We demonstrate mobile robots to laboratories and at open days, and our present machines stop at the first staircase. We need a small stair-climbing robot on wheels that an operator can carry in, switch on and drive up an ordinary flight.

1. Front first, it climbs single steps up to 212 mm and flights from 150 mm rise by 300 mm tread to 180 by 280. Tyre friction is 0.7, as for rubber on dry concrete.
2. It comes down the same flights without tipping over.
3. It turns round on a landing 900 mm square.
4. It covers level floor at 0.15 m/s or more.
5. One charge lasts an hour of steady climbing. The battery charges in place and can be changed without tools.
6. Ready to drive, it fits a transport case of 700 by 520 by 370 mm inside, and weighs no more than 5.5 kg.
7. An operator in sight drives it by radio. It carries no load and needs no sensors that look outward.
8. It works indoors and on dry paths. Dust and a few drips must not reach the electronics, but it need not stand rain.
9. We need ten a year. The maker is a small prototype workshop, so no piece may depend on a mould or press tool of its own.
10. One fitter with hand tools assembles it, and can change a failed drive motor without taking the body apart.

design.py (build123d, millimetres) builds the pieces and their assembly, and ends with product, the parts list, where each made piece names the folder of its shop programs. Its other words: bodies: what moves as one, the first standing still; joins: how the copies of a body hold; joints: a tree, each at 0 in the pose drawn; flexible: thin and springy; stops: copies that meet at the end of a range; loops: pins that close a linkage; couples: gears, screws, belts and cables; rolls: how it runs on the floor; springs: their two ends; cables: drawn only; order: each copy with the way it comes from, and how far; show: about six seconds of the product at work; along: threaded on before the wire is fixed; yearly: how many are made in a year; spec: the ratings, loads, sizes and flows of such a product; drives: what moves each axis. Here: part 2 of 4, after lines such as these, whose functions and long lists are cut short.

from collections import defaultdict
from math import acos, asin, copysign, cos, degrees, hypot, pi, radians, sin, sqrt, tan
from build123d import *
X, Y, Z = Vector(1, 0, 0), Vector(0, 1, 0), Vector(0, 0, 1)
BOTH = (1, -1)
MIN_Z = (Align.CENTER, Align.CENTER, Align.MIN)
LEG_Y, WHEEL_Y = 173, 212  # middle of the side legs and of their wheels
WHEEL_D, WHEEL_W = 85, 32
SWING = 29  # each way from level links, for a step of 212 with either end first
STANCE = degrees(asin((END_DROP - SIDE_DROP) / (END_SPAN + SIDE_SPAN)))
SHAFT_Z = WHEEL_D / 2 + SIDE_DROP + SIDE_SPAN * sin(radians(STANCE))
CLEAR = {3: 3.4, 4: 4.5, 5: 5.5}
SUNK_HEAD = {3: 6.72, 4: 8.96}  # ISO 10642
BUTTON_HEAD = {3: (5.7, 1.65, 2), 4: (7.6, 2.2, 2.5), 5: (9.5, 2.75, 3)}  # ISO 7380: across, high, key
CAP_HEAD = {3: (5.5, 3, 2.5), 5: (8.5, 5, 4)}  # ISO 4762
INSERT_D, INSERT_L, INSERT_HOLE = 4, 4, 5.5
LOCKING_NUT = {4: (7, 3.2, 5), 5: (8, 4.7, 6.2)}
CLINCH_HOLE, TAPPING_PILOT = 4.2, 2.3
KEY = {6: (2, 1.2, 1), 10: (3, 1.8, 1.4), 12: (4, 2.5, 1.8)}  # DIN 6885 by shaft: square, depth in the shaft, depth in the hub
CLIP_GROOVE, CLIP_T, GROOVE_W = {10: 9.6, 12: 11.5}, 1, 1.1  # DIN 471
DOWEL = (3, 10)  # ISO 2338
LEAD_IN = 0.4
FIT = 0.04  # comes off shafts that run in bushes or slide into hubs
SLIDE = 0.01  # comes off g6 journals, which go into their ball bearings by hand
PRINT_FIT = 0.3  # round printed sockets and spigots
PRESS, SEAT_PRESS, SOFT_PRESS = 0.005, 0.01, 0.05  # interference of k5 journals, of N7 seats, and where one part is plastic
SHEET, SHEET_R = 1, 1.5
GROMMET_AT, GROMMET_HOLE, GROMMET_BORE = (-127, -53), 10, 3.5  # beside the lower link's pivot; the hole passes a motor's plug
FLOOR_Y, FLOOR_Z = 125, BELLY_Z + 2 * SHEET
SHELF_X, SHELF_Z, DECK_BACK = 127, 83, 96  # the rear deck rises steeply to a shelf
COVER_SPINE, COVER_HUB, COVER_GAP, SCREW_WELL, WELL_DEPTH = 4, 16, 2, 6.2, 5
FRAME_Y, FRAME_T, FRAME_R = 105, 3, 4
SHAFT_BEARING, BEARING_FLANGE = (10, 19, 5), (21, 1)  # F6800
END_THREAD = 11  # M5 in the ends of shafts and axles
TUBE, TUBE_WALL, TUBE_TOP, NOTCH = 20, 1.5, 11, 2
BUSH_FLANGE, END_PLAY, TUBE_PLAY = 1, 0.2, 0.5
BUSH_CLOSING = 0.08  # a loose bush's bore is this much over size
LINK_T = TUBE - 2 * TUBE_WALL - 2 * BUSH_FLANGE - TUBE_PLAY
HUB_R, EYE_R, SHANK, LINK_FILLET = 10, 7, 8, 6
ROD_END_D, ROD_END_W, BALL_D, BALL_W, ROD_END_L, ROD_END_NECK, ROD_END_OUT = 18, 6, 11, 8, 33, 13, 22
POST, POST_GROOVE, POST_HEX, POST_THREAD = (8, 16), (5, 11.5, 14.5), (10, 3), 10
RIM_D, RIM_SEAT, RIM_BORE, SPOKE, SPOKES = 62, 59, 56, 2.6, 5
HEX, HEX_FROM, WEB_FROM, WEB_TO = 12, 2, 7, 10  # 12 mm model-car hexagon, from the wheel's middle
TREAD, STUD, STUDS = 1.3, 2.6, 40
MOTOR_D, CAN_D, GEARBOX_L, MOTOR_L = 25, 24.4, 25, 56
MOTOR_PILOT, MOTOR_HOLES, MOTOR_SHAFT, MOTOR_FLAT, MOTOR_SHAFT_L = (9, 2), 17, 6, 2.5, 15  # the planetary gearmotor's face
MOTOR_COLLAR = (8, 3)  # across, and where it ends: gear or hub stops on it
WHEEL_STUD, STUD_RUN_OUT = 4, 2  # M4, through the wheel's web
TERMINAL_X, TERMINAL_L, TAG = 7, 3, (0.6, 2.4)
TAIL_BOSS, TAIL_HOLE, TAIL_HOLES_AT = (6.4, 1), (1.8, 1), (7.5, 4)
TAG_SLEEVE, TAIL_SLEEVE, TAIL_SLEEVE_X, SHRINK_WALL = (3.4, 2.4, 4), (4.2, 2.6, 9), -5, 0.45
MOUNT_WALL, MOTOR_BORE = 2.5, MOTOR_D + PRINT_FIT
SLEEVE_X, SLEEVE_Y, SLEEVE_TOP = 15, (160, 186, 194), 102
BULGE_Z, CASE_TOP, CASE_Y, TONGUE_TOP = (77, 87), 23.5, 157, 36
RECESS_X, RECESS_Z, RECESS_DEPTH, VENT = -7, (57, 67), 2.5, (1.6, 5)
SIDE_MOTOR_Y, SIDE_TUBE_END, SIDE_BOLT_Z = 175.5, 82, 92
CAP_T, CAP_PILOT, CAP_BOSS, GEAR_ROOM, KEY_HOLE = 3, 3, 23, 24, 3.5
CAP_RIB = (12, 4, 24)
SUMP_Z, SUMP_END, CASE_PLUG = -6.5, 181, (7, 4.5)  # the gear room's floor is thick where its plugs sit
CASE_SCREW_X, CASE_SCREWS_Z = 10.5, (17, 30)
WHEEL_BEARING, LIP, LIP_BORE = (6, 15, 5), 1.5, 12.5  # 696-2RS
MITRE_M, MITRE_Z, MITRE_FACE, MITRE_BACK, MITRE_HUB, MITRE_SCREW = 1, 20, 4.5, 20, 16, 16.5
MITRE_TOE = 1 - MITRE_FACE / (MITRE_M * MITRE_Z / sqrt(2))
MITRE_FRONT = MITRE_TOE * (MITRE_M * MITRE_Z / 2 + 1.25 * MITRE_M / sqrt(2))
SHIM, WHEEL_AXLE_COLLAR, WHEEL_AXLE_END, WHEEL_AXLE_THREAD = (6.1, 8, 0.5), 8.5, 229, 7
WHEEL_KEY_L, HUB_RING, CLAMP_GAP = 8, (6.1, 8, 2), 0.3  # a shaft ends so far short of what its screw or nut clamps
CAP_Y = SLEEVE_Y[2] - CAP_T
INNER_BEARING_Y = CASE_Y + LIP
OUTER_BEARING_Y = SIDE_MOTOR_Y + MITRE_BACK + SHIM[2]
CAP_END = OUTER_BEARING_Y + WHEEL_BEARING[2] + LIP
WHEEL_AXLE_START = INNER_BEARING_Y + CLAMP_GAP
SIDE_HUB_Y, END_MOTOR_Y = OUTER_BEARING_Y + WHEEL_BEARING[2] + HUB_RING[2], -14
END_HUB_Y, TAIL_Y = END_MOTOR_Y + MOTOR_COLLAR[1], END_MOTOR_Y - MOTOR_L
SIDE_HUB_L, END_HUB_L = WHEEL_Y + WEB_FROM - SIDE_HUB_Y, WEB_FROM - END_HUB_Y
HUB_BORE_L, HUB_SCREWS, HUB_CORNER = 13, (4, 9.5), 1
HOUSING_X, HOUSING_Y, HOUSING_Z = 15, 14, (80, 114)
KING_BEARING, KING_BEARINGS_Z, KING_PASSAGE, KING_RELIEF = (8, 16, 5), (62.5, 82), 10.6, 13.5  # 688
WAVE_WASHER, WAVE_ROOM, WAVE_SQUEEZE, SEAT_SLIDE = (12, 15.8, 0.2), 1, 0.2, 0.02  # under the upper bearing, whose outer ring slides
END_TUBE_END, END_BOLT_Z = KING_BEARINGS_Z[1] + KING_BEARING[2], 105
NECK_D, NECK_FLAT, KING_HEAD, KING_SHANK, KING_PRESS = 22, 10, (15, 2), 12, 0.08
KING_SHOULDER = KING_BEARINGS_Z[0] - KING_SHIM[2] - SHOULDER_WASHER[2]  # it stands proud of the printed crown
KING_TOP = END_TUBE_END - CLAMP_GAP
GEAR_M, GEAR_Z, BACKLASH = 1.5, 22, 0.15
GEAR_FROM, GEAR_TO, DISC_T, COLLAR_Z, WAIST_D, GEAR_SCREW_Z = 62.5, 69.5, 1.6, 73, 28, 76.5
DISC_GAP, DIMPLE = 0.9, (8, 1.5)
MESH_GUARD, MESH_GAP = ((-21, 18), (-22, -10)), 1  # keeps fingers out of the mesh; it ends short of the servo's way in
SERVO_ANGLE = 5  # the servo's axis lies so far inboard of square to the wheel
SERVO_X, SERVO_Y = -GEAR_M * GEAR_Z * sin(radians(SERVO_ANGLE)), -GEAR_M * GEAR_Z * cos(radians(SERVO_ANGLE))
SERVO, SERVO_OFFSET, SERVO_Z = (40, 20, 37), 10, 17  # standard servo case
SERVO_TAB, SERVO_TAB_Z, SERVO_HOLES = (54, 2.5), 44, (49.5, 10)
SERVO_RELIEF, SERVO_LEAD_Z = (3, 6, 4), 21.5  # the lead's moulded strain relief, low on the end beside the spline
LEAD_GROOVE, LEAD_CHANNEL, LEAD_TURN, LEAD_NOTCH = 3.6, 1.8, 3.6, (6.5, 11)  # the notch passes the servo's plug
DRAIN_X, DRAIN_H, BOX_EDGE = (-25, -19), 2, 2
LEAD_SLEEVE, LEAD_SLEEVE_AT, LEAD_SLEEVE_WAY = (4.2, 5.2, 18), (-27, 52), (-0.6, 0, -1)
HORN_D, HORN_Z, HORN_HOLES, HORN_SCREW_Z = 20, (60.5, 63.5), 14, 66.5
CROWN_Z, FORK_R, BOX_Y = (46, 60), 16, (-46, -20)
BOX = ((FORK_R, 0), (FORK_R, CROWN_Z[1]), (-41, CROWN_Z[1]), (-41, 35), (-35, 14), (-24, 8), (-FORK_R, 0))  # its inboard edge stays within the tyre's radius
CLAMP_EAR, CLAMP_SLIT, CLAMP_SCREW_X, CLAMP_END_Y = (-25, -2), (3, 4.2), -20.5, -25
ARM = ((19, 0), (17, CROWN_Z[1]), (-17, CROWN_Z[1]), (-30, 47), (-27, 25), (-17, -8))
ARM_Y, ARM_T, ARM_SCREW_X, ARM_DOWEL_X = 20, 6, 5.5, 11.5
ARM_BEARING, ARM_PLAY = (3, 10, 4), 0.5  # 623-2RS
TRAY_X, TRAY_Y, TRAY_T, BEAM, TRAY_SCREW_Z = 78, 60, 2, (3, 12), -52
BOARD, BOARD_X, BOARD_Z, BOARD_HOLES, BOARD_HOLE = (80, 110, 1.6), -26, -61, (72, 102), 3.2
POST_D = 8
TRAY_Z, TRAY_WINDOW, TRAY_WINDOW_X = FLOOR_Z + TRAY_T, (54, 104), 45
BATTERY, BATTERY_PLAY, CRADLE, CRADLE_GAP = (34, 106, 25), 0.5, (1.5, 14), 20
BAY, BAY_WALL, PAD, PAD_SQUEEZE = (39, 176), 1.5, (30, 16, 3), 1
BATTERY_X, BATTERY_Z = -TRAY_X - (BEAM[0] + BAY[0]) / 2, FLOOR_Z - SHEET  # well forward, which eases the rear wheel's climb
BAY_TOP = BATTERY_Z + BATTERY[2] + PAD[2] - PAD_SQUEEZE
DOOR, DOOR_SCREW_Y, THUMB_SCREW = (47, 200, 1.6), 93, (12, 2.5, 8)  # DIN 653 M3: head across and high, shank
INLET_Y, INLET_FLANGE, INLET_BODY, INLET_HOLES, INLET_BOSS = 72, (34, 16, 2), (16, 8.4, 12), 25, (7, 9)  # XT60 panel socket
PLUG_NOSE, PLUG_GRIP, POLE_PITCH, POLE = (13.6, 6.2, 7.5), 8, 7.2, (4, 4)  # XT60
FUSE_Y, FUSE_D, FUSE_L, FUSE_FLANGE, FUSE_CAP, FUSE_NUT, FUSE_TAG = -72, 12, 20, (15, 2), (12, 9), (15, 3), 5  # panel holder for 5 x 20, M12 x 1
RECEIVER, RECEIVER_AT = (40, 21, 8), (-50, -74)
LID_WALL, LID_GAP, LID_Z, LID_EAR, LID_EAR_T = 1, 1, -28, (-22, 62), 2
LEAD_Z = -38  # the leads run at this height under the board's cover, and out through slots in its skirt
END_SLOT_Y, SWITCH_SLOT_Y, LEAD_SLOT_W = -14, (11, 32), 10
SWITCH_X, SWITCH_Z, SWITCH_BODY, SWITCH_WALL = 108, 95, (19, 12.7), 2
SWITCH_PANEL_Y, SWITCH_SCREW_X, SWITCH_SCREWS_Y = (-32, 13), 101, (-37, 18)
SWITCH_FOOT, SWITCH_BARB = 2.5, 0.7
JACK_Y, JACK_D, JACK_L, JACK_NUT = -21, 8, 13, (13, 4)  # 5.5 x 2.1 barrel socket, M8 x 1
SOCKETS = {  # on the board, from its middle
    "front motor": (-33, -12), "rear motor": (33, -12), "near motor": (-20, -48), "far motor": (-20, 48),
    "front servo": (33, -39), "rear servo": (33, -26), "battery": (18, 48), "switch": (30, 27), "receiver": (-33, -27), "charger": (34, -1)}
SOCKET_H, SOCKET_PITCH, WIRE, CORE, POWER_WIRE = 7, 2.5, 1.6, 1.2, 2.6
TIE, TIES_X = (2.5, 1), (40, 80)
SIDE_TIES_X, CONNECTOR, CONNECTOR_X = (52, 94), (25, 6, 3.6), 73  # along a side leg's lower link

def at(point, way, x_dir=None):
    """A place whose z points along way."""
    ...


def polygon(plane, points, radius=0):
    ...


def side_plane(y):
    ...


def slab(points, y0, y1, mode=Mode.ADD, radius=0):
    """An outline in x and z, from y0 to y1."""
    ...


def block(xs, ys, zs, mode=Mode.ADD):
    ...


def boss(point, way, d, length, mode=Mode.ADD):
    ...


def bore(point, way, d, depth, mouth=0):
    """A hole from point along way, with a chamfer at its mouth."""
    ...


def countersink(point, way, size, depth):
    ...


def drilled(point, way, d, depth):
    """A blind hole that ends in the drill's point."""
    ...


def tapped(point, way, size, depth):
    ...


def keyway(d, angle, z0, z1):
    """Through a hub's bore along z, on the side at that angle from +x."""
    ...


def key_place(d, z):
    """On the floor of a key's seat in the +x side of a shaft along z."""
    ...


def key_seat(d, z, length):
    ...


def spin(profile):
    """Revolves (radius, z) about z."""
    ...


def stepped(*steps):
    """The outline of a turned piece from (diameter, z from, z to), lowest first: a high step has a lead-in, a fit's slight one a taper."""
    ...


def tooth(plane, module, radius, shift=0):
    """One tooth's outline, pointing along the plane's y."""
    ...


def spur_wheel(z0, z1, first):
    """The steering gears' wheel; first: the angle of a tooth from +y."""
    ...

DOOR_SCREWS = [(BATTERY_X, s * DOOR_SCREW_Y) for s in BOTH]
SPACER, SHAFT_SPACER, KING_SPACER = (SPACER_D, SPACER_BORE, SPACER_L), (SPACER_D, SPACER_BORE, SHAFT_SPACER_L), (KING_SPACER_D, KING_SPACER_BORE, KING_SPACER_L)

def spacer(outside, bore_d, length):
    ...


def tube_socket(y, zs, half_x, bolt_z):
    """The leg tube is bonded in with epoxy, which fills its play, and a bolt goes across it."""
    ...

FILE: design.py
def make_sleeve():
    """Joins the side leg's tube to the gear case and holds the upright motor."""
    inner, waist, outer = SLEEVE_Y
    passage = TUBE / 2 - TUBE_WALL
    with BuildPart() as sleeve:
        section = [(inner, CASE_TOP), (outer, CASE_TOP), (outer, BULGE_Z[0]), (waist, BULGE_Z[1]), (waist, SLEEVE_TOP), (inner, SLEEVE_TOP)]
        extrude(polygon(Plane.YZ, section), SLEEVE_X, both=True)
        fillet([e for e in sleeve.edges() if abs(e.center().X) > 1 and e.center().Y > LEG_Y + 1 and CASE_TOP < e.center().Z < SLEEVE_TOP], 1.5)
        tube_socket(LEG_Y, (SIDE_TUBE_END, SLEEVE_TOP), SLEEVE_X, SIDE_BOLT_Z)
        bore((0, SIDE_MOTOR_Y, CASE_TOP), Z, MOTOR_BORE, MOTOR_L + 0.5, LEAD_IN)
        block((-passage, passage), (LEG_Y - passage, LEG_Y + passage), (CASE_TOP + MOTOR_L, SIDE_TUBE_END), Mode.SUBTRACT)
        block((-SLEEVE_X, SLEEVE_X), (CAP_Y, outer), (CASE_TOP, TONGUE_TOP + PRINT_FIT), Mode.SUBTRACT)
        block((RECESS_X, SLEEVE_X), (outer - RECESS_DEPTH, outer), RECESS_Z, Mode.SUBTRACT)
        block((RECESS_X, RECESS_X + VENT[0]), (SIDE_MOTOR_Y, outer), [sum(RECESS_Z) / 2 + s * VENT[1] / 2 for s in BOTH], Mode.SUBTRACT)
        for s in BOTH:
            bore((s * CASE_SCREW_X, inner, CASE_SCREWS_Z[1]), Y, INSERT_D, INSERT_HOLE)
            bore((s * CASE_SCREW_X, CAP_Y, CASE_SCREWS_Z[1]), -Y, INSERT_D, INSERT_HOLE)
    return sleeve.part


def case_outline(y, top):
    with BuildSketch(side_plane(y), mode=Mode.PRIVATE) as sketch:
        Circle(SLEEVE_X)
        Rectangle(2 * SLEEVE_X, top, align=(Align.CENTER, Align.MIN))
    return sketch.sketch


def make_gear_case():
    """Carries the side motor, the mitre gears and the inner wheel bearing; closed all round, and packed with grease."""
    seat_end, ceiling = INNER_BEARING_Y + WHEEL_BEARING[2], CASE_TOP - MOUNT_WALL
    with BuildPart() as case:
        extrude(case_outline(CASE_Y, CASE_TOP), CAP_Y - CASE_Y, dir=Y)
        block((-SLEEVE_X, SLEEVE_X), (CASE_Y, SLEEVE_Y[0]), (CASE_TOP, TONGUE_TOP))
        bore((0, CAP_Y, 0), -Y, GEAR_ROOM, CAP_Y - seat_end, LEAD_IN)
        block((-GEAR_ROOM / 2, GEAR_ROOM / 2), (seat_end, SUMP_END), (-GEAR_ROOM / 2, SUMP_Z))
        extrude(case_outline(CASE_Y, 2 * TONGUE_TOP), CAP_Y - CASE_Y, dir=Y, mode=Mode.INTERSECT)
        bore((0, SUMP_END, 0), -Y, WHEEL_BEARING[1] + 1, SUMP_END - seat_end)
        bore((0, SIDE_MOTOR_Y, 0), Z, GEAR_ROOM - 0.2, ceiling)
        bore((0, seat_end, 0), -Y, WHEEL_BEARING[1] - SOFT_PRESS, WHEEL_BEARING[2], LEAD_IN)
        bore((0, CASE_Y, 0), Y, LIP_BORE, LIP)
        bore((0, SIDE_MOTOR_Y, ceiling), Z, MOTOR_PILOT[0], MOUNT_WALL)
        bore((0, CAP_Y, MITRE_SCREW), -Y, KEY_HOLE, CAP_Y - SIDE_MOTOR_Y)  # reaches the motor gear's set screw; the cap covers it
        for s in BOTH:
            countersink((s * MOTOR_HOLES / 2, SIDE_MOTOR_Y, ceiling), Z, 3, MOUNT_WALL)
            bore((s * MOTOR_HOLES / 2, SIDE_MOTOR_Y, 0), -Z, CASE_PLUG[0], SLEEVE_X)  # the motor's screws go in here, then a plug
            countersink((s * CASE_SCREW_X, CASE_Y, CASE_SCREWS_Z[1]), Y, 3, SLEEVE_Y[0] - CASE_Y)
            bore((s * CASE_SCREW_X, CAP_Y, CASE_SCREWS_Z[0]), -Y, INSERT_D, INSERT_HOLE)
    return case.part


def make_bearing_cap():
    """Closes the gear case and carries the outer wheel bearing inside the rim"""
    with BuildPart() as cap:
        extrude(case_outline(CAP_Y, TONGUE_TOP), CAP_T, dir=Y)
        boss((0, CAP_Y, 0), Y, CAP_BOSS, CAP_END - CAP_Y)
        block((-CAP_RIB[0] / 2, CAP_RIB[0] / 2), (SLEEVE_Y[2], SLEEVE_Y[2] + CAP_RIB[1]), (0, CAP_RIB[2]))  # takes the mitre gears' thrust to the screws
        boss((0, CAP_Y, 0), -Y, GEAR_ROOM - FIT, CAP_PILOT)
        bore((0, CAP_Y - CAP_PILOT, 0), Y, MITRE_HUB + 2, OUTER_BEARING_Y - CAP_Y + CAP_PILOT)
        bore((0, OUTER_BEARING_Y, 0), Y, WHEEL_BEARING[1] - SOFT_PRESS, CAP_END - LIP - OUTER_BEARING_Y, LEAD_IN)
        bore((0, CAP_END, 0), -Y, LIP_BORE, LIP)
        for s in BOTH:
            for z in CASE_SCREWS_Z:
                countersink((s * CASE_SCREW_X, SLEEVE_Y[2], z), -Y, 3, CAP_T)
    return cap.part


WHEEL_AXLE_STEPS = [y - WHEEL_AXLE_START for y in (WHEEL_AXLE_START, INNER_BEARING_Y + WHEEL_BEARING[2], SIDE_MOTOR_Y + MITRE_FRONT - SHIM[2], WHEEL_Y + WEB_FROM - CLAMP_GAP, WHEEL_AXLE_END)]
WHEEL_AXLE = list(zip((WHEEL_BEARING[0] - SLIDE, WHEEL_AXLE_COLLAR, WHEEL_BEARING[0] - SLIDE, WHEEL_STUD), WHEEL_AXLE_STEPS, WHEEL_AXLE_STEPS[1:]))
WHEEL_AXLE_KEYS = [(WHEEL_BEARING[0], y - WHEEL_AXLE_START, WHEEL_KEY_L) for y in (SIDE_MOTOR_Y + (MITRE_FRONT + MITRE_BACK) / 2, SIDE_HUB_Y + SIDE_HUB_L / 2)]


def make_wheel_axle():
    """Keyed to gear and hub. The wheel's nut clamps these and the outer bearing to its collar, a screw the inner bearing"""
    with BuildPart() as axle:
        spin(stepped(*WHEEL_AXLE))
        tapped((0, 0, 0), Z, 3, WHEEL_AXLE_THREAD)
        for key in WHEEL_AXLE_KEYS:
            key_seat(*key)
    return axle.part


def hexagon(across_flats, z0, z1, mode=Mode.ADD):
    """With a flat toward +x."""
    with BuildSketch(Plane.XY.offset(z0), mode=Mode.PRIVATE) as sketch:
        RegularPolygon(across_flats / 2, 6, major_radius=False, rotation=30)
    extrude(sketch.sketch, z1 - z0, mode=mode)


def hex_body(length):
    """The hexagon that drives a wheel, its corners chamfered."""
    r = HEX / 2
    hexagon(HEX, 0, length)
    ends = [(0, 0), (r - LEAD_IN, 0), (r + HUB_CORNER, HUB_CORNER + LEAD_IN), (r + HUB_CORNER, length - HUB_CORNER - LEAD_IN), (r - LEAD_IN, length), (0, length)]
    revolve(polygon(Plane.XZ, ends), Axis.Z, mode=Mode.INTERSECT)


def make_side_hub():
    with BuildPart() as hub:
        hex_body(SIDE_HUB_L)
        bore((0, 0, 0), Z, WHEEL_BEARING[0], SIDE_HUB_L, LEAD_IN)
        keyway(WHEEL_BEARING[0], 0, 0, SIDE_HUB_L)
    return hub.part


SPINDLE_SHOULDER = ARM_Y - ARM_PLAY - END_HUB_Y
SPINDLE = [(WHEEL_STUD, END_HUB_L, SPINDLE_SHOULDER), (ARM_BEARING[0] - SLIDE, SPINDLE_SHOULDER, ARM_Y + ARM_BEARING[2] - END_HUB_Y)]


def make_end_hub():
    """Hexagon, wheel stud and journal in one: two set screws bear on the motor's flat, and the journal floats endwise in the arm's bearing"""
    with BuildPart() as hub:
        hex_body(END_HUB_L)
        spin(stepped((WHEEL_STUD, END_HUB_L - 1, SPINDLE_SHOULDER), SPINDLE[1]))
        drilled((0, 0, 0), Z, MOTOR_SHAFT, HUB_BORE_L)
        bore((0, 0, 0), Z, MOTOR_SHAFT, HUB_BORE_L, LEAD_IN)
        for z in HUB_SCREWS:
            bore((0, 0, z), X, 4, HEX)
    return hub.part


KING_GRIP = KING_SHOULDER - CROWN_Z[0]
KINGPIN = [(KING_HEAD[0], 0, KING_HEAD[1]), (KING_SHANK + KING_PRESS, KING_HEAD[1], KING_GRIP), (KING_BEARING[0] - SLIDE, KING_GRIP, KING_TOP - CROWN_Z[0])]
KING_SEATS = [(KING_BEARINGS_Z[0], Z, KING_BEARING[1] - SOFT_PRESS, KING_BEARING[2]), (END_TUBE_END, -Z, KING_BEARING[1] + SEAT_SLIDE, KING_BEARING[2] + WAVE_ROOM)]


def make_kingpin_spacer():
    """Between the inner rings, so that the kingpin's screw clamps them and not the balls"""
    return spacer(*KING_SPACER)


def make_kingpin():
    """Its screw clamps both inner rings to its own shoulder, steel on steel"""
    with BuildPart() as pin:
        spin(stepped(*KINGPIN))
        tapped((0, 0, KINGPIN[-1][2]), -Z, 5, END_THREAD)
    return pin.part


def neck(z0, z1, play, mode):
    """The kingpin housing's neck, with the flat that keys the fixed gear."""
    with BuildSketch(Plane.XY.offset(z0), mode=Mode.PRIVATE) as sketch:
        Circle((NECK_D + play) / 2)
        with Locations((-NECK_FLAT - play / 2, 0)):
            Rectangle(NECK_D, NECK_D, align=(Align.MAX, Align.CENTER), mode=Mode.SUBTRACT)
    extrude(sketch.sketch, z1 - z0, mode=mode)


def make_kingpin_housing():
    """The lower bearing is pressed in and carries the weight; the upper one floats on a wave washer, which takes up the print's length."""
    low = KING_BEARINGS_Z[0]
    with BuildPart() as housing:
        block((-HOUSING_X, HOUSING_X), (-HOUSING_Y, HOUSING_Y), HOUSING_Z)
        fillet(housing.edges().filter_by(Axis.Z), 1.5)
        neck(low, HOUSING_Z[0], 0, Mode.ADD)
        tube_socket(0, (END_TUBE_END, HOUSING_Z[1]), HOUSING_X, END_BOLT_Z)
        bore((0, 0, low), Z, KING_PASSAGE, END_TUBE_END - low)
        for z, way, d, depth in KING_SEATS:
            bore((0, 0, z), way, d, depth, LEAD_IN)
        bore((0, 0, low), Z, KING_RELIEF, KING_BEARING[2] + 1)  # only the outer ring bears on the shoulder
        bore((-NECK_FLAT, 0, GEAR_SCREW_Z), X, INSERT_D, NECK_FLAT)
    return housing.part


def make_fixed_gear():
    with BuildPart() as gear:
        spur_wheel(GEAR_FROM, GEAR_TO, 180 - SERVO_ANGLE)
        boss((0, 0, GEAR_TO), Z, WAIST_D - 1, COLLAR_Z - GEAR_TO)
        with BuildSketch(Plane.XY.offset(COLLAR_Z)):
            RectangleRounded(2 * HOUSING_X, 2 * HOUSING_Y, 1.5)
        extrude(amount=HOUSING_Z[0] - COLLAR_Z)
        neck(GEAR_FROM, HOUSING_Z[0], PRINT_FIT, Mode.SUBTRACT)
        bore((0, 0, GEAR_SCREW_Z), -X, CLEAR[3], HOUSING_X)
    return gear.part


def make_servo_gear():
    disc_z = GEAR_TO + DISC_GAP
    with BuildPart() as gear:
        spur_wheel(GEAR_FROM, disc_z, 180 / GEAR_Z - SERVO_ANGLE)
        boss((0, 0, disc_z), Z, GEAR_M * (GEAR_Z + 2) + 0.2, DISC_T)
        bore((0, 0, GEAR_FROM), Z, HORN_D + PRINT_FIT, HORN_Z[1] - GEAR_FROM)
        bore((0, 0, disc_z + DISC_T), -Z, *DIMPLE)
        for s in BOTH:
            bore((s * HORN_HOLES / 2, 0, GEAR_FROM), Z, CLEAR[3], COLLAR_Z - GEAR_FROM)
            bore((s * HORN_HOLES / 2, 0, HORN_SCREW_Z), Z, SCREW_WELL, COLLAR_Z - HORN_SCREW_Z)
    return gear.part


SERVO_MID = SERVO_X - SERVO_OFFSET
SERVO_SCREWS = [(SERVO_MID + a * SERVO_HOLES[0] / 2, SERVO_Y + b * SERVO_HOLES[1] / 2) for a in BOTH for b in BOTH]
ARM_SCREW_Z = sum(CROWN_Z) / 2


LEAD_SLEEVE_PLACE = at((LEAD_SLEEVE_AT[0], BOX_Y[0] - LEAD_SLEEVE[1] / 2, LEAD_SLEEVE_AT[1]), LEAD_SLEEVE_WAY, Y)  # its x points into the servo's box
TIE_BRIDGE = 1.8


def tie_loop(play=0):
    """A tie round the leads' sleeve and a bridge in the box's wall, in the sleeve's frame."""
    r = LEAD_SLEEVE[1] / 2
    with BuildSketch(mode=Mode.PRIVATE) as inside:
        Circle(r)
        Rectangle(r + TIE_BRIDGE, 2 * r, align=(Align.MIN, Align.CENTER))
    with BuildPart(mode=Mode.PRIVATE) as loop:
        with BuildSketch():
            offset(inside.sketch, TIE[1] + 2 * play, kind=Kind.INTERSECTION)
            add(inside.sketch, mode=Mode.SUBTRACT)
        extrude(amount=TIE[0] / 2 + play, both=True)
    return loop.part


def make_steering_bracket():
    """Servo box, motor clamp and crown in one."""
    outer, inner = BOX_Y
    nose, top = END_MOTOR_Y + MOUNT_WALL, CROWN_Z[1]
    about = lambda middle, size: (middle - size / 2 - PRINT_FIT, middle + size / 2 + PRINT_FIT)
    with BuildPart() as bracket:
        with BuildSketch(side_plane(outer)) as outline:
            Polygon(*BOX, align=None)
            Circle(FORK_R)
            fillet([v for v in outline.vertices() if v.Y > BOX[4][1] - 1], 3)
        extrude(amount=inner - outer, dir=Y)
        fillet(bracket.faces().sort_by(Axis.Y)[0].edges(), BOX_EDGE)
        block((CLAMP_EAR[0], 0), (outer + 2, CLAMP_END_Y), (CLAMP_EAR[1], BOX[5][1] + 1))
        boss((0, inner, 0), Y, 2 * FORK_R - 1, nose - inner)
        block((-FORK_R, FORK_R - 1), (inner, ARM_Y), CROWN_Z)
        # the gears' guard: what both gears leave of a block fills the notch on either side of their mesh
        block(*MESH_GUARD, (top - 4, GEAR_TO + DISC_GAP))
        for x, y in ((0, 0), (SERVO_X, SERVO_Y)):
            bore((x, y, top), Z, GEAR_M * (GEAR_Z + 2) + 2 * MESH_GAP, HOUSING_Z[0] - top)
        bore((0, 0, CROWN_Z[0]), Z, KING_HEAD[0] + 1, KING_HEAD[1])
        bore((0, 0, CROWN_Z[0] + KING_HEAD[1]), Z, KING_SHANK, top - CROWN_Z[0], LEAD_IN)
        # motor seat and its clamp
        bore((0, outer, 0), Y, MOTOR_D, END_MOTOR_Y - outer, LEAD_IN)
        bore((0, END_MOTOR_Y, 0), Y, MOTOR_PILOT[0] + PRINT_FIT, MOUNT_WALL)
        block((2 * CLAMP_EAR[0], 0), (outer, CLAMP_END_Y + 1), CLAMP_SLIT, Mode.SUBTRACT)
        block((2 * CLAMP_EAR[0], 0), (CLAMP_END_Y, CLAMP_END_Y + 1), (-FORK_R, CLAMP_SLIT[1]), Mode.SUBTRACT)
        bore((CLAMP_SCREW_X, SERVO_Y, CLAMP_EAR[1]), Z, TAPPING_PILOT, SERVO_Z - 2)
        bore((CLAMP_SCREW_X, SERVO_Y, CLAMP_EAR[1]), Z, CLEAR[3], CLAMP_SLIT[1] - CLAMP_EAR[1])
        # servo pocket, with a drain
        back, front = about(SERVO_MID, SERVO[0])
        floor, tab_end = SERVO_Z - PRINT_FIT, about(SERVO_MID, SERVO_TAB[0])[1]
        block((back, front), about(SERVO_Y, SERVO[1]), (floor, top), Mode.SUBTRACT)
        block((BOX[2][0], tab_end), about(SERVO_Y, SERVO[1]), (SERVO_TAB_Z, top), Mode.SUBTRACT)
        block(DRAIN_X, (outer, SERVO_Y), (floor, SERVO_Z + DRAIN_H), Mode.SUBTRACT)
        add(tie_loop(PRINT_FIT).moved(LEAD_SLEEVE_PLACE), mode=Mode.SUBTRACT)
        # strain relief and lead slide down grooves at the spline's end; the lead turns back under the case and leaves downward
        with BuildSketch(Plane.XY.offset(floor)):
            with Locations((front, SERVO_Y)):
                RectangleRounded(2 * (SERVO_RELIEF[0] + PRINT_FIT), SERVO_RELIEF[1] + 2 * PRINT_FIT, 1)
        extrude(amount=top - floor, mode=Mode.SUBTRACT)
        block((front - LEAD_TURN, tab_end), about(SERVO_Y, LEAD_GROOVE), (SERVO_LEAD_Z - 2 * LEAD_TURN - CORE, top), Mode.SUBTRACT)
        block((back, front), about(SERVO_Y, LEAD_GROOVE), (floor - LEAD_CHANNEL, floor), Mode.SUBTRACT)
        block((back, back + LEAD_NOTCH[0]), about(SERVO_Y, LEAD_NOTCH[1]), (BOX[5][1], floor), Mode.SUBTRACT)
        for x, y in SERVO_SCREWS:
            bore((x, y, SERVO_TAB_Z), -Z, TAPPING_PILOT, 8.5)
        for s in BOTH:
            countersink((0, nose, s * MOTOR_HOLES / 2), -Y, 3, MOUNT_WALL)
            bore((s * ARM_SCREW_X, ARM_Y, ARM_SCREW_Z), -Y, INSERT_D, INSERT_HOLE)
            drilled((s * ARM_DOWEL_X, ARM_Y, ARM_SCREW_Z), -Y, DOWEL[0], DOWEL[1] / 2 + 1)
    return bracket.part


def make_support_arm():
    """Carries the far end of an end wheel's axle; two dowels set its bearing in line with the motor's seat."""
    with BuildPart() as arm:
        with BuildSketch(side_plane(ARM_Y)) as outline:
            Polygon(*ARM, align=None)
            Circle(ARM[0][0])
            fillet([v for v in outline.vertices() if v.Y > ARM[0][0]], 3)
        extrude(amount=ARM_T, dir=Y)
        bore((0, ARM_Y, 0), Y, ARM_BEARING[1] - SOFT_PRESS, ARM_BEARING[2], LEAD_IN)
        bore((0, ARM_Y, 0), Y, ARM_BEARING[1] - 3, ARM_BEARING[2] + 0.5)
        for s in BOTH:
            countersink((s * ARM_SCREW_X, ARM_Y + ARM_T, ARM_SCREW_Z), -Y, 3, ARM_T)
            bore((s * ARM_DOWEL_X, ARM_Y, ARM_SCREW_Z), Y, DOWEL[0], ARM_T)
    return arm.part


# ---- Electrics
BOARD_POSTS = [(BOARD_X + a * BOARD_HOLES[0] / 2, b * BOARD_HOLES[1] / 2) for a in BOTH for b in BOTH]
LID_POSTS = [(LID_EAR[0], s * LID_EAR[1]) for s in BOTH]
INLET_SCREWS = [(BATTERY_X + s * INLET_HOLES / 2, INLET_Y) for s in BOTH]


def make_tray():
    """Holds board and receiver, and ties the frame plates together. The battery's bay opens downward, with socket and fuse holder in its roof."""
    end, roof = TRAY_X, BAY_TOP + BAY_WALL
    with BuildPart() as tray:
        with BuildSketch(Plane.XY.offset(FLOOR_Z)):
            Rectangle(2 * end, 2 * TRAY_Y)
            with Locations(RECEIVER_AT):
                RectangleRounded(*(v + 10 for v in RECEIVER[:2]), 3)
            with Locations(*LID_POSTS):
                Circle(POST_D / 2 + 2)
            with Locations((BOARD_X, 0)):
                RectangleRounded(BOARD_HOLES[0] - 2 * POST_D, BOARD_HOLES[1] - 2 * POST_D, 6, mode=Mode.SUBTRACT)
            with Locations((TRAY_WINDOW_X, 0)):
                RectangleRounded(*TRAY_WINDOW, 6, mode=Mode.SUBTRACT)
        extrude(amount=TRAY_T)
        for a in BOTH:
            block((a * end - BEAM[0] / 2, a * end + BEAM[0] / 2), (-FRAME_Y + 2 * FRAME_T, FRAME_Y - 2 * FRAME_T), (FLOOR_Z, FLOOR_Z + BEAM[1]))
            for b in BOTH:
                block((a * end - POST_D / 2, a * end + POST_D / 2), (b * (FRAME_Y - POST_D), b * FRAME_Y), (FLOOR_Z, TRAY_SCREW_Z + POST_D / 2))
                bore((a * end, b * FRAME_Y, TRAY_SCREW_Z), -Y * b, INSERT_D, INSERT_HOLE)
        for x, y in BOARD_POSTS + LID_POSTS:
            boss((x, y, TRAY_Z), Z, POST_D, BOARD_Z - TRAY_Z)
            bore((x, y, BOARD_Z), -Z, INSERT_D, INSERT_HOLE)
        # the bay
        with BuildSketch(Plane.XY.offset(FLOOR_Z)):
            with Locations((BATTERY_X, 0)):
                RectangleRounded(*(v + 2 * BAY_WALL for v in BAY), 1 + BAY_WALL)
        extrude(amount=roof - FLOOR_Z)
        with BuildSketch(Plane.XY.offset(FLOOR_Z)):
            with Locations((BATTERY_X, 0)):
                SlotCenterToCenter(2 * DOOR_SCREW_Y, POST_D, rotation=90)
        extrude(amount=POST_D)
        with BuildSketch(Plane.XY.offset(FLOOR_Z)):
            with Locations((BATTERY_X, 0)):
                RectangleRounded(*BAY, 1)
        extrude(amount=BAY_TOP - FLOOR_Z, mode=Mode.SUBTRACT)
        for x, y in DOOR_SCREWS:
            bore((x, y, FLOOR_Z), Z, INSERT_D, POST_D)
        for x, y in INLET_SCREWS:
            boss((x, y, BAY_TOP), Z, *INLET_BOSS)
            bore((x, y, BAY_TOP), Z, TAPPING_PILOT, INLET_BOSS[1])
        block(*[(middle - size / 2 - PRINT_FIT, middle + size / 2 + PRINT_FIT) for middle, size in zip((BATTERY_X, INLET_Y), INLET_BODY)], (BAY_TOP, roof), Mode.SUBTRACT)
        bore((BATTERY_X, FUSE_Y, BAY_TOP), Z, FUSE_D + PRINT_FIT, BAY_WALL)
    return tray.part


def make_board_cover():
    """Sheds what falls through the open roof; air goes in under its skirt and out by the leads' slots."""
    half_x, half_y = (v / 2 + LID_GAP for v in BOARD[:2])
    slot_z, about = (BOARD_Z, LEAD_Z + POWER_WIRE), lambda middle: (middle - LEAD_SLOT_W / 2, middle + LEAD_SLOT_W / 2)
    with BuildPart() as cover:
        with BuildSketch(Plane.XY.offset(BOARD_Z)):
            with Locations((BOARD_X, 0)):
                RectangleRounded(2 * (half_x + LID_WALL), 2 * (half_y + LID_WALL), 2 * LID_WALL)
        extrude(amount=LID_Z + LID_WALL - BOARD_Z)
        with BuildSketch(Plane.XY.offset(BOARD_Z)):
            with Locations((LID_EAR[0], 0)):
                SlotCenterToCenter(2 * LID_EAR[1], POST_D + 2, rotation=90)
            with Locations(*LID_POSTS):
                Circle(CLEAR[3] / 2, mode=Mode.SUBTRACT)
        extrude(amount=LID_EAR_T)
        with BuildSketch(Plane.XY.offset(BOARD_Z)):
            with Locations((BOARD_X, 0)):
                RectangleRounded(2 * half_x, 2 * half_y, LID_WALL)
        extrude(amount=LID_Z - BOARD_Z, mode=Mode.SUBTRACT)
        block((-TRAY_X, TRAY_X), about(END_SLOT_Y), slot_z, Mode.SUBTRACT)
        block((BOARD_X, TRAY_X), SWITCH_SLOT_Y, slot_z, Mode.SUBTRACT)
        for name in ("near motor", "far motor", "battery", "receiver"):
            x, y = SOCKETS[name]
            block(about(BOARD_X + x), (0, copysign(TRAY_Y, y)), slot_z, Mode.SUBTRACT)
    return cover.part


def make_battery_door():
    """Closes the hatch from below and cradles the pack against the pad; two thumb screws free pack, plug and fuse."""
    inside = [v + 2 * BATTERY_PLAY for v in BATTERY[:2]]
    with BuildPart() as door:
        with BuildSketch():
            RectangleRounded(*DOOR[:2], 6)
            with GridLocations(0, 2 * DOOR_SCREW_Y, 1, 2):
                Circle(CLEAR[3] / 2, mode=Mode.SUBTRACT)
        extrude(amount=-DOOR[2])
        with BuildSketch():
            with GridLocations(inside[0] + CRADLE[0], 0, 2, 1):
                Rectangle(CRADLE[0], BAY[1] - 4 * BATTERY_PLAY)
            with GridLocations(0, inside[1] + CRADLE[0], 1, 2):
                Rectangle(inside[0], CRADLE[0])
            Rectangle(CRADLE_GAP, BAY[1], mode=Mode.SUBTRACT)
        extrude(amount=CRADLE[1])
        chamfer(door.faces().group_by(Axis.Z)[-1].edges(), LEAD_IN)
    return door.part


def pad_outline():
    with BuildSketch() as sketch:
        RectangleRounded(*PAD[:2], 2)
    return sketch.sketch


def make_battery_pad():
    with BuildPart() as pad:
        extrude(pad_outline(), PAD[2])
    return pad.part

def make_switch_bracket():
    """The rocker switch snaps into its panel, beside the charging socket; two cheeks take the push of a hand."""
    wall, top = SWITCH_WALL, SWITCH_Z + SWITCH_BODY[1] / 2 + 3
    with BuildPart() as bracket:
        block((DECK_BACK, SWITCH_X), [y + copysign(POST_D / 2, y) for y in SWITCH_SCREWS_Y], (SHELF_Z, SHELF_Z + SWITCH_FOOT))
        block((SWITCH_X - wall, SWITCH_X), SWITCH_PANEL_Y, (SHELF_Z, top))
        block((DECK_BACK, SWITCH_X), [s * (SWITCH_BODY[0] + PRINT_FIT) / 2 for s in BOTH], [SWITCH_Z + s * (SWITCH_BODY[1] + PRINT_FIT) / 2 for s in BOTH], Mode.SUBTRACT)
        bore((SWITCH_X, JACK_Y, SWITCH_Z), -X, JACK_D + PRINT_FIT, wall)
        for edge, screw in zip(SWITCH_PANEL_Y, SWITCH_SCREWS_Y):
            slab([(DECK_BACK, SHELF_Z), (SWITCH_X, SHELF_Z), (SWITCH_X, top), (SWITCH_X - wall, top), (DECK_BACK, SHELF_Z + SWITCH_FOOT)], *sorted((edge, edge - copysign(wall, edge))))
            bore((SWITCH_SCREW_X, screw, SHELF_Z), Z, CLEAR[3], SWITCH_FOOT)
    return bracket.part


def make_control_board():
    with BuildPart() as board:
        with BuildSketch():
            Rectangle(*BOARD[:2])
            with GridLocations(*BOARD_HOLES, 2, 2):
                Circle(BOARD_HOLE / 2, mode=Mode.SUBTRACT)
        extrude(amount=BOARD[2])
    return board.part


# ---- Bought parts
def shank(d, length):
    return [(0, -length), (0.38 * d, -length), (d / 2, 0.12 * d - length)]


def make_sunk_screw(size, length):
    r = SUNK_HEAD[size] / 2
    with BuildPart() as screw:
        spin([*shank(size, length), (size / 2, size / 2 - r), (r, 0), (0, 0)])
        hexagon(BUTTON_HEAD[size][2], -0.44 * size, 0, Mode.SUBTRACT)
    return screw.part


def make_button_screw(size, length):
    d, high, key = BUTTON_HEAD[size]
    with BuildPart() as screw:
        with BuildSketch(Plane.XZ):
            with BuildLine():
                Polyline((0.2 * d, high), (0, high), *shank(size, length), (size / 2, 0), (d / 2, 0), (d / 2, 0.15 * high))
                RadiusArc((d / 2, 0.15 * high), (0.2 * d, high), -0.6 * d)
            make_face()
        revolve(axis=Axis.Z)
        hexagon(key, 0.4 * high, high, Mode.SUBTRACT)
    return screw.part


def make_cap_screw(size, length):
    d, high, key = CAP_HEAD[size]
    with BuildPart() as screw:
        spin([*shank(size, length), (size / 2, 0), (d / 2, 0), (d / 2, 0.9 * high), (0.45 * d, high), (0, high)])
        hexagon(key, 0.45 * high, high, Mode.SUBTRACT)
    return screw.part


def make_set_screw(size, length):
    with BuildPart() as screw:
        spin([*shank(size, length), (size / 2, 0), (0, 0)])
        hexagon(size / 2, -0.39 * length, 0, Mode.SUBTRACT)
    return screw.part


def make_tapping_screw(length):
    with BuildPart() as screw:
        spin([(0, -length), (0.3, -length), (1.45, 2.3 - length), (1.45, 0), (2.75, 0), (2.75, 1.4), (1.8, 2.4), (0, 2.4)])
        for xs, ys in (((-1.4, 1.4), (-0.3, 0.3)), ((-0.3, 0.3), (-1.4, 1.4))):
            block(xs, ys, (1.1, 2.4), Mode.SUBTRACT)
    return screw.part


def make_ring(bore_d, outside, z0, z1):
    """Washers, inserts, shims, buffers and bearing rings."""
    with BuildPart() as ring:
        boss((0, 0, z0), Z, outside, z1 - z0)
        bore((0, 0, z0), Z, bore_d, z1 - z0)
    return ring.part


def make_flanged(bore_d, outside, length, flange, flange_t):
    """Bushes and flanged rings: the flange stands on z = 0, the body points to -z."""
    with BuildPart() as part:
        spin([(bore_d / 2, flange_t), (flange / 2, flange_t), (flange / 2, 0), (outside / 2, 0), (outside / 2, flange_t - length), (bore_d / 2, flange_t - length)])
    return part.part


def make_bush(bore_d, outside, length, flange):
    """Moulded oversize outside and in: pressed into a reamed H7 eye, its bore closes to E10."""
    return make_flanged(bore_d + BUSH_CLOSING, outside + SOFT_PRESS, length, flange, BUSH_FLANGE)


def race(bearing):
    """Where a bearing's rings part."""
    return bearing[0] + 0.32 * (bearing[1] - bearing[0])


def make_inner_ring(bearing, z=0):
    return make_ring(bearing[0], race(bearing), z, z + bearing[2])


def make_outer_ring(bearing):
    with BuildPart() as ring:
        add(make_ring(race(bearing) + 0.1, bearing[1], 0, bearing[2]))
        for z in (0, bearing[2] - 0.3):
            bore((0, 0, z), Z, bearing[1] - 0.3 * (bearing[1] - bearing[0]), 0.3)
    return ring.part


def make_flanged_outer_ring():
    with BuildPart() as ring:
        add(make_flanged(race(SHAFT_BEARING) + 0.1, *SHAFT_BEARING[1:], *BEARING_FLANGE))
    return ring.part


def make_key(d, length):
    with BuildPart() as key:
        with BuildSketch():
            SlotOverall(length, KEY[d][0])
        extrude(amount=KEY[d][0])
    return key.part


def make_circlip(d):
    r, lugs = CLIP_GROOVE[d] / 2, [(d / 2 + 1.2, s * 2.3) for s in BOTH]
    with BuildPart() as clip:
        with BuildSketch():
            with Locations((-0.4, 0)):
                Circle(r + 1.4)
            with Locations(*lugs):
                Circle(1.7)
                Circle(0.75, mode=Mode.SUBTRACT)
            Circle(r, mode=Mode.SUBTRACT)
            Rectangle(d, 1.6, align=(Align.MIN, Align.CENTER), mode=Mode.SUBTRACT)
        extrude(amount=CLIP_T)
    return clip.part


def make_dowel():
    r, length = DOWEL[0] / 2, DOWEL[1]
    with BuildPart() as dowel:
        spin([(0, 0), (r - 0.3, 0), (r, 0.3), (r, length - 0.3), (r - 0.3, length), (0, length)])
    return dowel.part


def make_spring_post():
    """Its hexagon stands on z = 0."""
    (d, length), (groove_d, z0, z1) = POST, POST_GROOVE
    with BuildPart() as post:
        spin([*shank(5, POST_THREAD), (2.5, 0), (d / 2, 0), (d / 2, z0), (groove_d / 2, z0), (groove_d / 2, z1), (d / 2, z1), (d / 2, length), (0, length)])
        hexagon(POST_HEX[0], 0, POST_HEX[1])
    return post.part


def make_thin_nut(size, across, high):
    with BuildPart() as nut:
        hexagon(across, 0, high)
        bore((0, 0, 0), Z, size, high)
    return nut.part


def make_locking_nut(size):
    across, metal, high = LOCKING_NUT[size]
    with BuildPart() as nut:
        hexagon(across, 0, metal)
        spin([(0, metal), (0.47 * across, metal), (0.4 * across, high), (0, high)])
        bore((0, 0, 0), Z, size, high)
    return nut.part


def make_thumb_screw():
    d, high, length = THUMB_SCREW
    with BuildPart() as screw:
        spin([*shank(3, length), (1.5, 0), (d / 2, 0), (d / 2, high - LEAD_IN), (d / 2 - LEAD_IN, high), (0, high)])
    return screw.part


def make_wave_washer():
    bore_d, outside, thick = WAVE_WASHER
    rise, r = WAVE_ROOM + WAVE_SQUEEZE - thick, outside / 2
    wave = [(-r, rise), (1 - r, rise), (-1, 0), (1, 0), (r - 1, rise), (r, rise)]
    with BuildPart() as washer:
        slab([*wave, *[(x, z + thick) for x, z in reversed(wave)]], -r, r)
        add(make_ring(bore_d, outside, 0, rise + thick), mode=Mode.INTERSECT)
    return washer.part


def make_battery_socket():
    """The panel's face is z = 0; the flange lies under it."""
    with BuildPart() as inlet:
        with BuildSketch():
            RectangleRounded(*INLET_FLANGE[:2], 4)
            with GridLocations(INLET_HOLES, 0, 2, 1):
                Circle(BOARD_HOLE / 2, mode=Mode.SUBTRACT)
        extrude(amount=-INLET_FLANGE[2])
        Box(*INLET_BODY, align=MIN_Z)
        with Locations((0, 0, -INLET_FLANGE[2])):
            Box(*PLUG_NOSE, align=MIN_Z, mode=Mode.SUBTRACT)
        for s in BOTH:
            boss((s * POLE_PITCH / 2, 0, INLET_BODY[2]), Z, *POLE)
    return inlet.part


def make_battery_plug():
    """Its nose stands on z = 0."""
    with BuildPart() as plug:
        Box(PLUG_NOSE[0] + SOFT_PRESS, PLUG_NOSE[1] + SOFT_PRESS, PLUG_NOSE[2], align=MIN_Z)
        Box(*INLET_BODY[:2], PLUG_GRIP, align=(Align.CENTER, Align.CENTER, Align.MAX))
    return plug.part


def make_fuse_holder():
    """The panel's face is z = 0; flange and cap lie under it."""
    with BuildPart() as holder:
        spin(stepped((FUSE_CAP[0], -FUSE_FLANGE[1] - FUSE_CAP[1], -FUSE_FLANGE[1]), (FUSE_FLANGE[0], -FUSE_FLANGE[1], 0), (FUSE_D, 0, FUSE_L / 2), (FUSE_D - 2, FUSE_L / 2, FUSE_L)))
        for s in BOTH:
            with Locations((s * POLE_PITCH / 2, 0, FUSE_L)):
                Box(*TAG, FUSE_TAG, align=MIN_Z)
    return holder.part


def make_case_plug():
    d, length = CASE_PLUG
    with BuildPart() as plug:
        spin(stepped((d + 4 * SOFT_PRESS, 0, length)))
    return plug.part


def make_jack():
    """The panel's face is z = 0."""
    with BuildPart() as jack:
        spin([(0, -JACK_L), (3.25, -JACK_L), (3.25, -8), (JACK_D / 2, -8), (JACK_D / 2, 0), (5, 0), (5, 2), (2.8, 2), (2.8, -7), (1, -7), (1, 1), (0, 1)])
    return jack.part


def make_grommet():
    half, lip = SHEET / 2 + 0.1, GROMMET_HOLE / 2 + 1.5
    with BuildPart() as grommet:
        side = [(GROMMET_BORE / 2, half + 1.2), (lip, half + 1.2), (lip, half), (GROMMET_HOLE / 2, half)]
        spin([*side, *[(r, -z) for r, z in reversed(side)]])
    return grommet.part


def make_cable_tie(held=WIRE + 0.1):
    """Round a lower link and what lies on it, so high."""
    across, zs = LINK_T / 2, (-SHANK / 2, SHANK / 2 + held)
    with BuildPart() as tie:
        block((-TIE[0] / 2, TIE[0] / 2), (-across - TIE[1], across + TIE[1]), (zs[0] - TIE[1], zs[1] + TIE[1]))
        block((-TIE[0], TIE[0]), (-across, across), zs, Mode.SUBTRACT)
        block((-2.2, 2.2), (-2.2, 2.2), (zs[0] - 3.5, zs[0]))
    return tie.part


def make_connector():
    """Plug and socket, mated; it lies on z = 0."""
    length, width, high = CONNECTOR
    with BuildPart() as connector:
        Box(*CONNECTOR, align=MIN_Z)
        block((length / 4, length / 2), (-width, width), (high - 0.8, high), Mode.SUBTRACT)
    return connector.part


def make_sleeve_tie():
    r = LEAD_SLEEVE[1] / 2
    with BuildPart() as tie:
        add(tie_loop())
        block((-r - 3.5, -r - TIE[1] / 2), (-2.2, 2.2), (-2.2, 2.2))
    return tie.part


def make_rod_end():
    """The eye is the origin; the shank points to +x."""
    with BuildPart() as end:
        Cylinder(ROD_END_D / 2, ROD_END_W)
        boss((0, 0, 0), X, 5, ROD_END_L)
        Sphere(BALL_D / 2 + 0.03, mode=Mode.SUBTRACT)
    return end.part


def make_rod_end_ball():
    with BuildPart() as ball:
        Sphere(BALL_D / 2)
        Cylinder(BALL_D, BALL_W, mode=Mode.INTERSECT)
        Cylinder(2.55, BALL_W, mode=Mode.SUBTRACT)
    return ball.part


def make_motor():
    """The face is z = 0, the shaft points to +z."""
    with BuildPart() as motor:
        spin([(0, -MOTOR_L), (CAN_D / 2 - 1, -MOTOR_L), (CAN_D / 2, 1 - MOTOR_L), (CAN_D / 2, -GEARBOX_L),
              (MOTOR_D / 2, -GEARBOX_L), (MOTOR_D / 2, 0), (MOTOR_PILOT[0] / 2, 0), (MOTOR_PILOT[0] / 2, MOTOR_PILOT[1]), (0, MOTOR_PILOT[1])])
        boss((0, 0, -MOTOR_L), -Z, *TAIL_BOSS)
        bore((0, 0, -10), Z, MOTOR_SHAFT + FIT, 10 + MOTOR_PILOT[1])
        for s in BOTH:
            bore((s * MOTOR_HOLES / 2, 0, 0), -Z, 3, 5)
            bore((s * TAIL_HOLES_AT[0], s * TAIL_HOLES_AT[1], -MOTOR_L), Z, *TAIL_HOLE)
            with Locations((s * TERMINAL_X, 0, -MOTOR_L - TERMINAL_L)):
                Box(*TAG, TERMINAL_L, align=MIN_Z)
    return motor.part


def make_tag_sleeve():
    """Shrunk over a motor's tag and the lead soldered to it."""
    with BuildPart() as sleeve:
        with BuildSketch():
            SlotOverall(*TAG_SLEEVE[:2], rotation=90)
        extrude(amount=TAG_SLEEVE[2])
        Box(*TAG, TERMINAL_L, align=MIN_Z, mode=Mode.SUBTRACT)
        bore((0, 0, TERMINAL_L), Z, WIRE, TAG_SLEEVE[2])
    return sleeve.part


def make_tail_sleeve():
    """Shrunk on an end motor's two leads and bonded to its rear face: a pull ends here and not on the tags."""
    with BuildPart() as sleeve:
        with BuildSketch():
            SlotOverall(*TAIL_SLEEVE[:2])
            SlotOverall(*(v - 2 * SHRINK_WALL for v in TAIL_SLEEVE[:2]), mode=Mode.SUBTRACT)
        extrude(amount=TAIL_SLEEVE[2])
    return sleeve.part


def make_motor_shaft():
    with BuildPart() as part:
        spin(stepped((MOTOR_SHAFT, -9.9, MOTOR_SHAFT_L)))
        boss((0, 0, MOTOR_COLLAR[1]), -Z, MOTOR_COLLAR[0], MOTOR_COLLAR[1] - MOTOR_PILOT[1] - 0.1)
        block((MOTOR_FLAT, MOTOR_SHAFT), (-MOTOR_SHAFT, MOTOR_SHAFT), (MOTOR_COLLAR[1], MOTOR_SHAFT_L), Mode.SUBTRACT)
    return part.part


def make_servo():
    top = SERVO_Z + SERVO[2]
    with BuildPart() as servo:
        with BuildSketch(Plane.XY.offset(SERVO_Z)):
            with Locations((-SERVO_OFFSET, 0)):
                RectangleRounded(*SERVO[:2], 1)
        extrude(amount=SERVO[2])
        block([s * SERVO_TAB[0] / 2 - SERVO_OFFSET for s in BOTH], (1 - SERVO[1] / 2, SERVO[1] / 2 - 1), (SERVO_TAB_Z, SERVO_TAB_Z + SERVO_TAB[1]))
        boss((0, 0, top), Z, 18, 2)
        boss((0, 0, top), Z, 13, 3.5)
        bore((0, 0, top - 6), Z, 5.95, 10)
        with Locations((SERVO[0] / 2 - SERVO_OFFSET, 0, SERVO_LEAD_Z)):
            Box(*SERVO_RELIEF, align=(Align.MIN, Align.CENTER, Align.CENTER))
        for x, y in SERVO_SCREWS:
            bore((x - SERVO_X, y - SERVO_Y, SERVO_TAB_Z), Z, 4.2, SERVO_TAB[1])
            block((x - SERVO_X, x - SERVO_X + copysign(3, x - SERVO_MID)), (y - SERVO_Y - 1, y - SERVO_Y + 1), (SERVO_TAB_Z, SERVO_TAB_Z + SERVO_TAB[1]), Mode.SUBTRACT)
    return servo.part


def make_servo_output():
    """The 25-tooth spline with its metal disc horn."""
    top = SERVO_Z + SERVO[2]
    with BuildPart() as output:
        spin([(0, top - 5.9), (2.95, top - 5.9), (2.95, top + 4), (4.5, top + 4), (4.5, HORN_Z[0]), (HORN_D / 2, HORN_Z[0]), (HORN_D / 2, HORN_Z[1]), (0, HORN_Z[1])])
        for s in BOTH:
            bore((s * HORN_HOLES / 2, 0, HORN_Z[0]), Z, 3, HORN_Z[1] - HORN_Z[0])
    return output.part


def mitre_gear(bore_d):
    """The pitch cone's apex is the origin."""
    r = MITRE_M * MITRE_Z / 2
    root = (r - 1.25 * MITRE_M / sqrt(2), r + 1.25 * MITRE_M / sqrt(2))
    heel = tooth(Plane((r, 0, r), x_dir=Y, z_dir=(-1, 0, -1)), MITRE_M, r * sqrt(2), r * sqrt(2))
    with BuildPart(mode=Mode.PRIVATE) as one:
        loft([heel.face(), scale(heel.face(), MITRE_TOE, about=(0, 0, 0), mode=Mode.PRIVATE).face()], ruled=True)
    with BuildPart() as gear:
        spin([(bore_d / 2, MITRE_FRONT), (root[0] * MITRE_TOE, MITRE_FRONT), root, (MITRE_HUB / 2, sum(root) - MITRE_HUB / 2), (MITRE_HUB / 2, MITRE_BACK), (bore_d / 2, MITRE_BACK)])
        with PolarLocations(0, MITRE_Z):
            add(one.part)
    return gear.part


def make_motor_gear():
    """Its D bore takes the torque; the set screw only keeps it up."""
    with BuildPart() as gear:
        add(mitre_gear(MOTOR_SHAFT))
        block((MOTOR_FLAT, MOTOR_SHAFT / 2), (-MOTOR_SHAFT / 2, MOTOR_SHAFT / 2), (MITRE_FRONT, MITRE_BACK))
        bore((0, 0, MITRE_SCREW), X, 3, MITRE_HUB / 2)
    return gear.part


def make_axle_gear():
    with BuildPart() as gear:
        add(mitre_gear(WHEEL_BEARING[0]))
        keyway(WHEEL_BEARING[0], 0, MITRE_FRONT, MITRE_BACK)
    return gear.part


def make_rim():
    """The wheel's middle is the origin, its face looks to +z."""
    half, r = WHEEL_W / 2 - 1, RIM_BORE / 2
    with BuildPart(mode=Mode.PRIVATE) as spokes:
        with BuildSketch(Plane.XY.offset(HEX_FROM)):
            with PolarLocations(0, SPOKES):
                for s in BOTH:
                    with Locations(Pos(r / 2 + 2, s * 4.6) * Rot(0, 0, -s * 7)):
                        Rectangle(r, SPOKE)
        extrude(amount=half - HEX_FROM)
        dish = [(6, WEB_FROM - 2), (r + 1, half - 6), (r + 1, half - 0.5), (r - 8, half - 0.5), (6, WEB_TO + 1)]
        revolve(polygon(Plane.XZ, dish), Axis.Z, mode=Mode.INTERSECT)
    with BuildPart() as rim:
        side = [(r, half), (RIM_D / 2, half), (RIM_D / 2, half - 1.5), (RIM_SEAT / 2, half - 1.5)]
        spin([*side, *[(a, -z) for a, z in reversed(side)]])
        add(spokes.part)
        boss((0, 0, HEX_FROM), Z, 18, WEB_TO + 2 - HEX_FROM)
        hexagon(HEX + 0.1, HEX_FROM, WEB_FROM, Mode.SUBTRACT)
        bore((0, 0, WEB_FROM), Z, 4.1, WEB_TO - WEB_FROM)
        bore((0, 0, WEB_TO), Z, 13, half)
    return rim.part


def make_tyre():
    half, r, shoulder = WHEEL_W / 2, WHEEL_D / 2 - TREAD, 6
    with BuildPart() as tyre:
        with BuildSketch(Plane.XZ) as section:
            side = [(RIM_SEAT / 2, half - 2.5), (RIM_D / 2, half - 2.5), (RIM_D / 2, half - 1), (RIM_D / 2 + 2, half), (r, half)]
            Polygon(*[(a, -z) for a, z in side], *reversed(side), align=None)
            fillet(section.vertices().group_by(Axis.X)[-1], shoulder)
        revolve(axis=Axis.Z)
        with Locations(*[Rot(0, 0, (k + row % 2 / 2) * 360 / STUDS) * Pos(r, 0, row * (half - shoulder) / 2) for row in range(-2, 3) for k in range(STUDS)]):
            Box(2 * TREAD, STUD, STUD)
    return tyre.part


def make_box(size):
    """Battery and receiver."""
    with BuildPart() as box:
        Box(*size, align=MIN_Z)
        fillet(box.edges().filter_by(Axis.Z), 2)
    return box.part


def make_switch():
    """With a spring wing at each end that snaps out behind the panel."""
    half, behind = SWITCH_BODY[0] / 2, -SWITCH_WALL - 0.1
    with BuildPart() as switch:
        Box(*SWITCH_BODY, 11, align=(Align.CENTER, Align.CENTER, Align.MAX))
        Box(21, 15, 2, align=MIN_Z)
        slab([(-8.3, 2), (8.3, 2), (8.3, 5), (0, 3.1), (-8.3, 3.1)], -5, 5)
        for s in BOTH:
            block((s * 3.1, s * 3.9), (-2.4, 2.4), (-17.1, -11))
            block((s * (half - 1.2), s * half), (-4, 4), (-10, -1), Mode.SUBTRACT)
            slab([(s * x, z) for x, z in ((half - 0.7, -10), (half, -10), (half + SWITCH_BARB, behind), (half, behind))], -3, 3)
    return switch.part


# ---- Where every copy stands, what it moves with, and when it goes in
PLACES, BODIES, JOINS = defaultdict(list), defaultdict(list, chassis=[]), []
JOINTS, LOOPS, COUPLES, DRIVES, WHEELS, SPRINGS, CABLES, ORDER = [], [], [], [], [], [], [], []
ALONG_Y = at((0, 0, 0), Y, X)
BODY = Pos(0, 0, SHAFT_Z)
TURNED = Rot(0, 0, 180)
LED_RANGE = [-SWING - 8, SWING + 8]  # only a bound: hinges that the suspension leads end where its buffers stop it
ALONG_LINK = Vector(cos(radians(STANCE)), 0, sin(radians(STANCE)))  # an end link; a side link slopes the other way


def world(frame, point=(0, 0, 0)):
    return [round(v, 3) for v in (frame * Pos(Vector(point))).position]


def toward(frame, way):
    return [round(v, 5) for v in (frame * Pos(Vector(way))).position - frame.position]


def copy(piece, body, place):
    PLACES[piece].append(place)
    BODIES[body].append(name := f"{piece}-{len(PLACES[piece])}")
    return name


def step(steps, names, frame, way=Z, travel=40):
    steps.append({"put": list(names), "from": toward(frame, way), "travel": travel})


def fit(steps, piece, body, place, way=Z, travel=40, join=None):
    """Puts one copy in, from way as the piece sees it; join: (copy, kind)."""
    name = copy(piece, body, place)
    step(steps, [name], place, way, travel)
    if join:
        JOINS.append([name, *join])
    return name


def fit_all(steps, piece, body, frame, points, way, travel=20, join=None):
    """Screws, inserts and washers that go in side by side."""
    names = [copy(piece, body, frame * at(point, way)) for point in points]
    step(steps, names, frame, way, travel)
    JOINS.extend([name, *join] for name in names if join)
    return names


def inserts(steps, owner, body, frame, points, way):
    fit_all(steps, "Insert", body, frame, points, way, 8, (owner, "press"))  # pressed in hot: the nylon flows into their knurls


def group(steps, name, own, frame, way, travel):
    steps.append({"group": name, "steps": own})
    step(steps, ["@" + name], frame, way, travel)


def bearing(steps, name, owner, fixed, turning, place, way=Z):
    """owner: what the outer ring is pressed into, unless it floats."""
    rings = copy(name + " outer ring", fixed, place), copy(name + " inner ring", turning, place)
    step(steps, rings, place, way, 12)
    if owner:
        JOINS.append([rings[0], owner, "press"])
    return rings[1]


def hinge(name, on, moves, frame, point, axis, **more):
    JOINTS.append({"name": name, "type": "hinge", "on": on, "moves": moves, "at": world(frame, point), "axis": toward(frame, axis), **more})


def bushed_link(piece, body, frame, eyes):
    """A link with a pair of bushes in each eye: its steps, and its name."""
    steps = []
    link = fit(steps, piece, body, frame * Rot(90, 0, 0))
    for x, bush in eyes:
        for s in BOTH:
            fit(steps, bush, body, frame * at((x, s * LINK_T / 2, 0), Y * s), travel=10, join=(link, "press"))
    return steps, link


def tie_on(steps, piece, body, places, *held):
    ties = [copy(piece, body, place) for place in places]
    steps.append({"put": ties, "in_place": "tied"})
    JOINS.extend([tie, name, "tie"] for tie in ties for name in held)


def put_key(steps, body, shaft_place, d, z, length):
    fit(steps, f"Key {KEY[d][0]}x{KEY[d][0]}x{length}", body, shaft_place * key_place(d, z), travel=8)


def put_clip(steps, body, shaft_place, d, z, travel):
    fit(steps, f"Circlip {d}", body, shaft_place * at((0, 0, z), Z * copysign(1, z), -X), travel=travel)


def motor(steps, fixed, turning, place, shaft_turn=0):
    parts = copy("Gearmotor", fixed, place), copy("Gearmotor shaft", turning, place * Rot(0, 0, shaft_turn))
    step(steps, parts, place, -Z, 50)
    sleeves = [copy("Tag sleeve", fixed, place * at((s * TERMINAL_X, 0, -MOTOR_L), -Z, X)) for s in BOTH]
    step(steps, sleeves, place, -Z, 10)
    JOINS.extend([sleeve, parts[0], "glue"] for sleeve in sleeves)
    return list(parts)
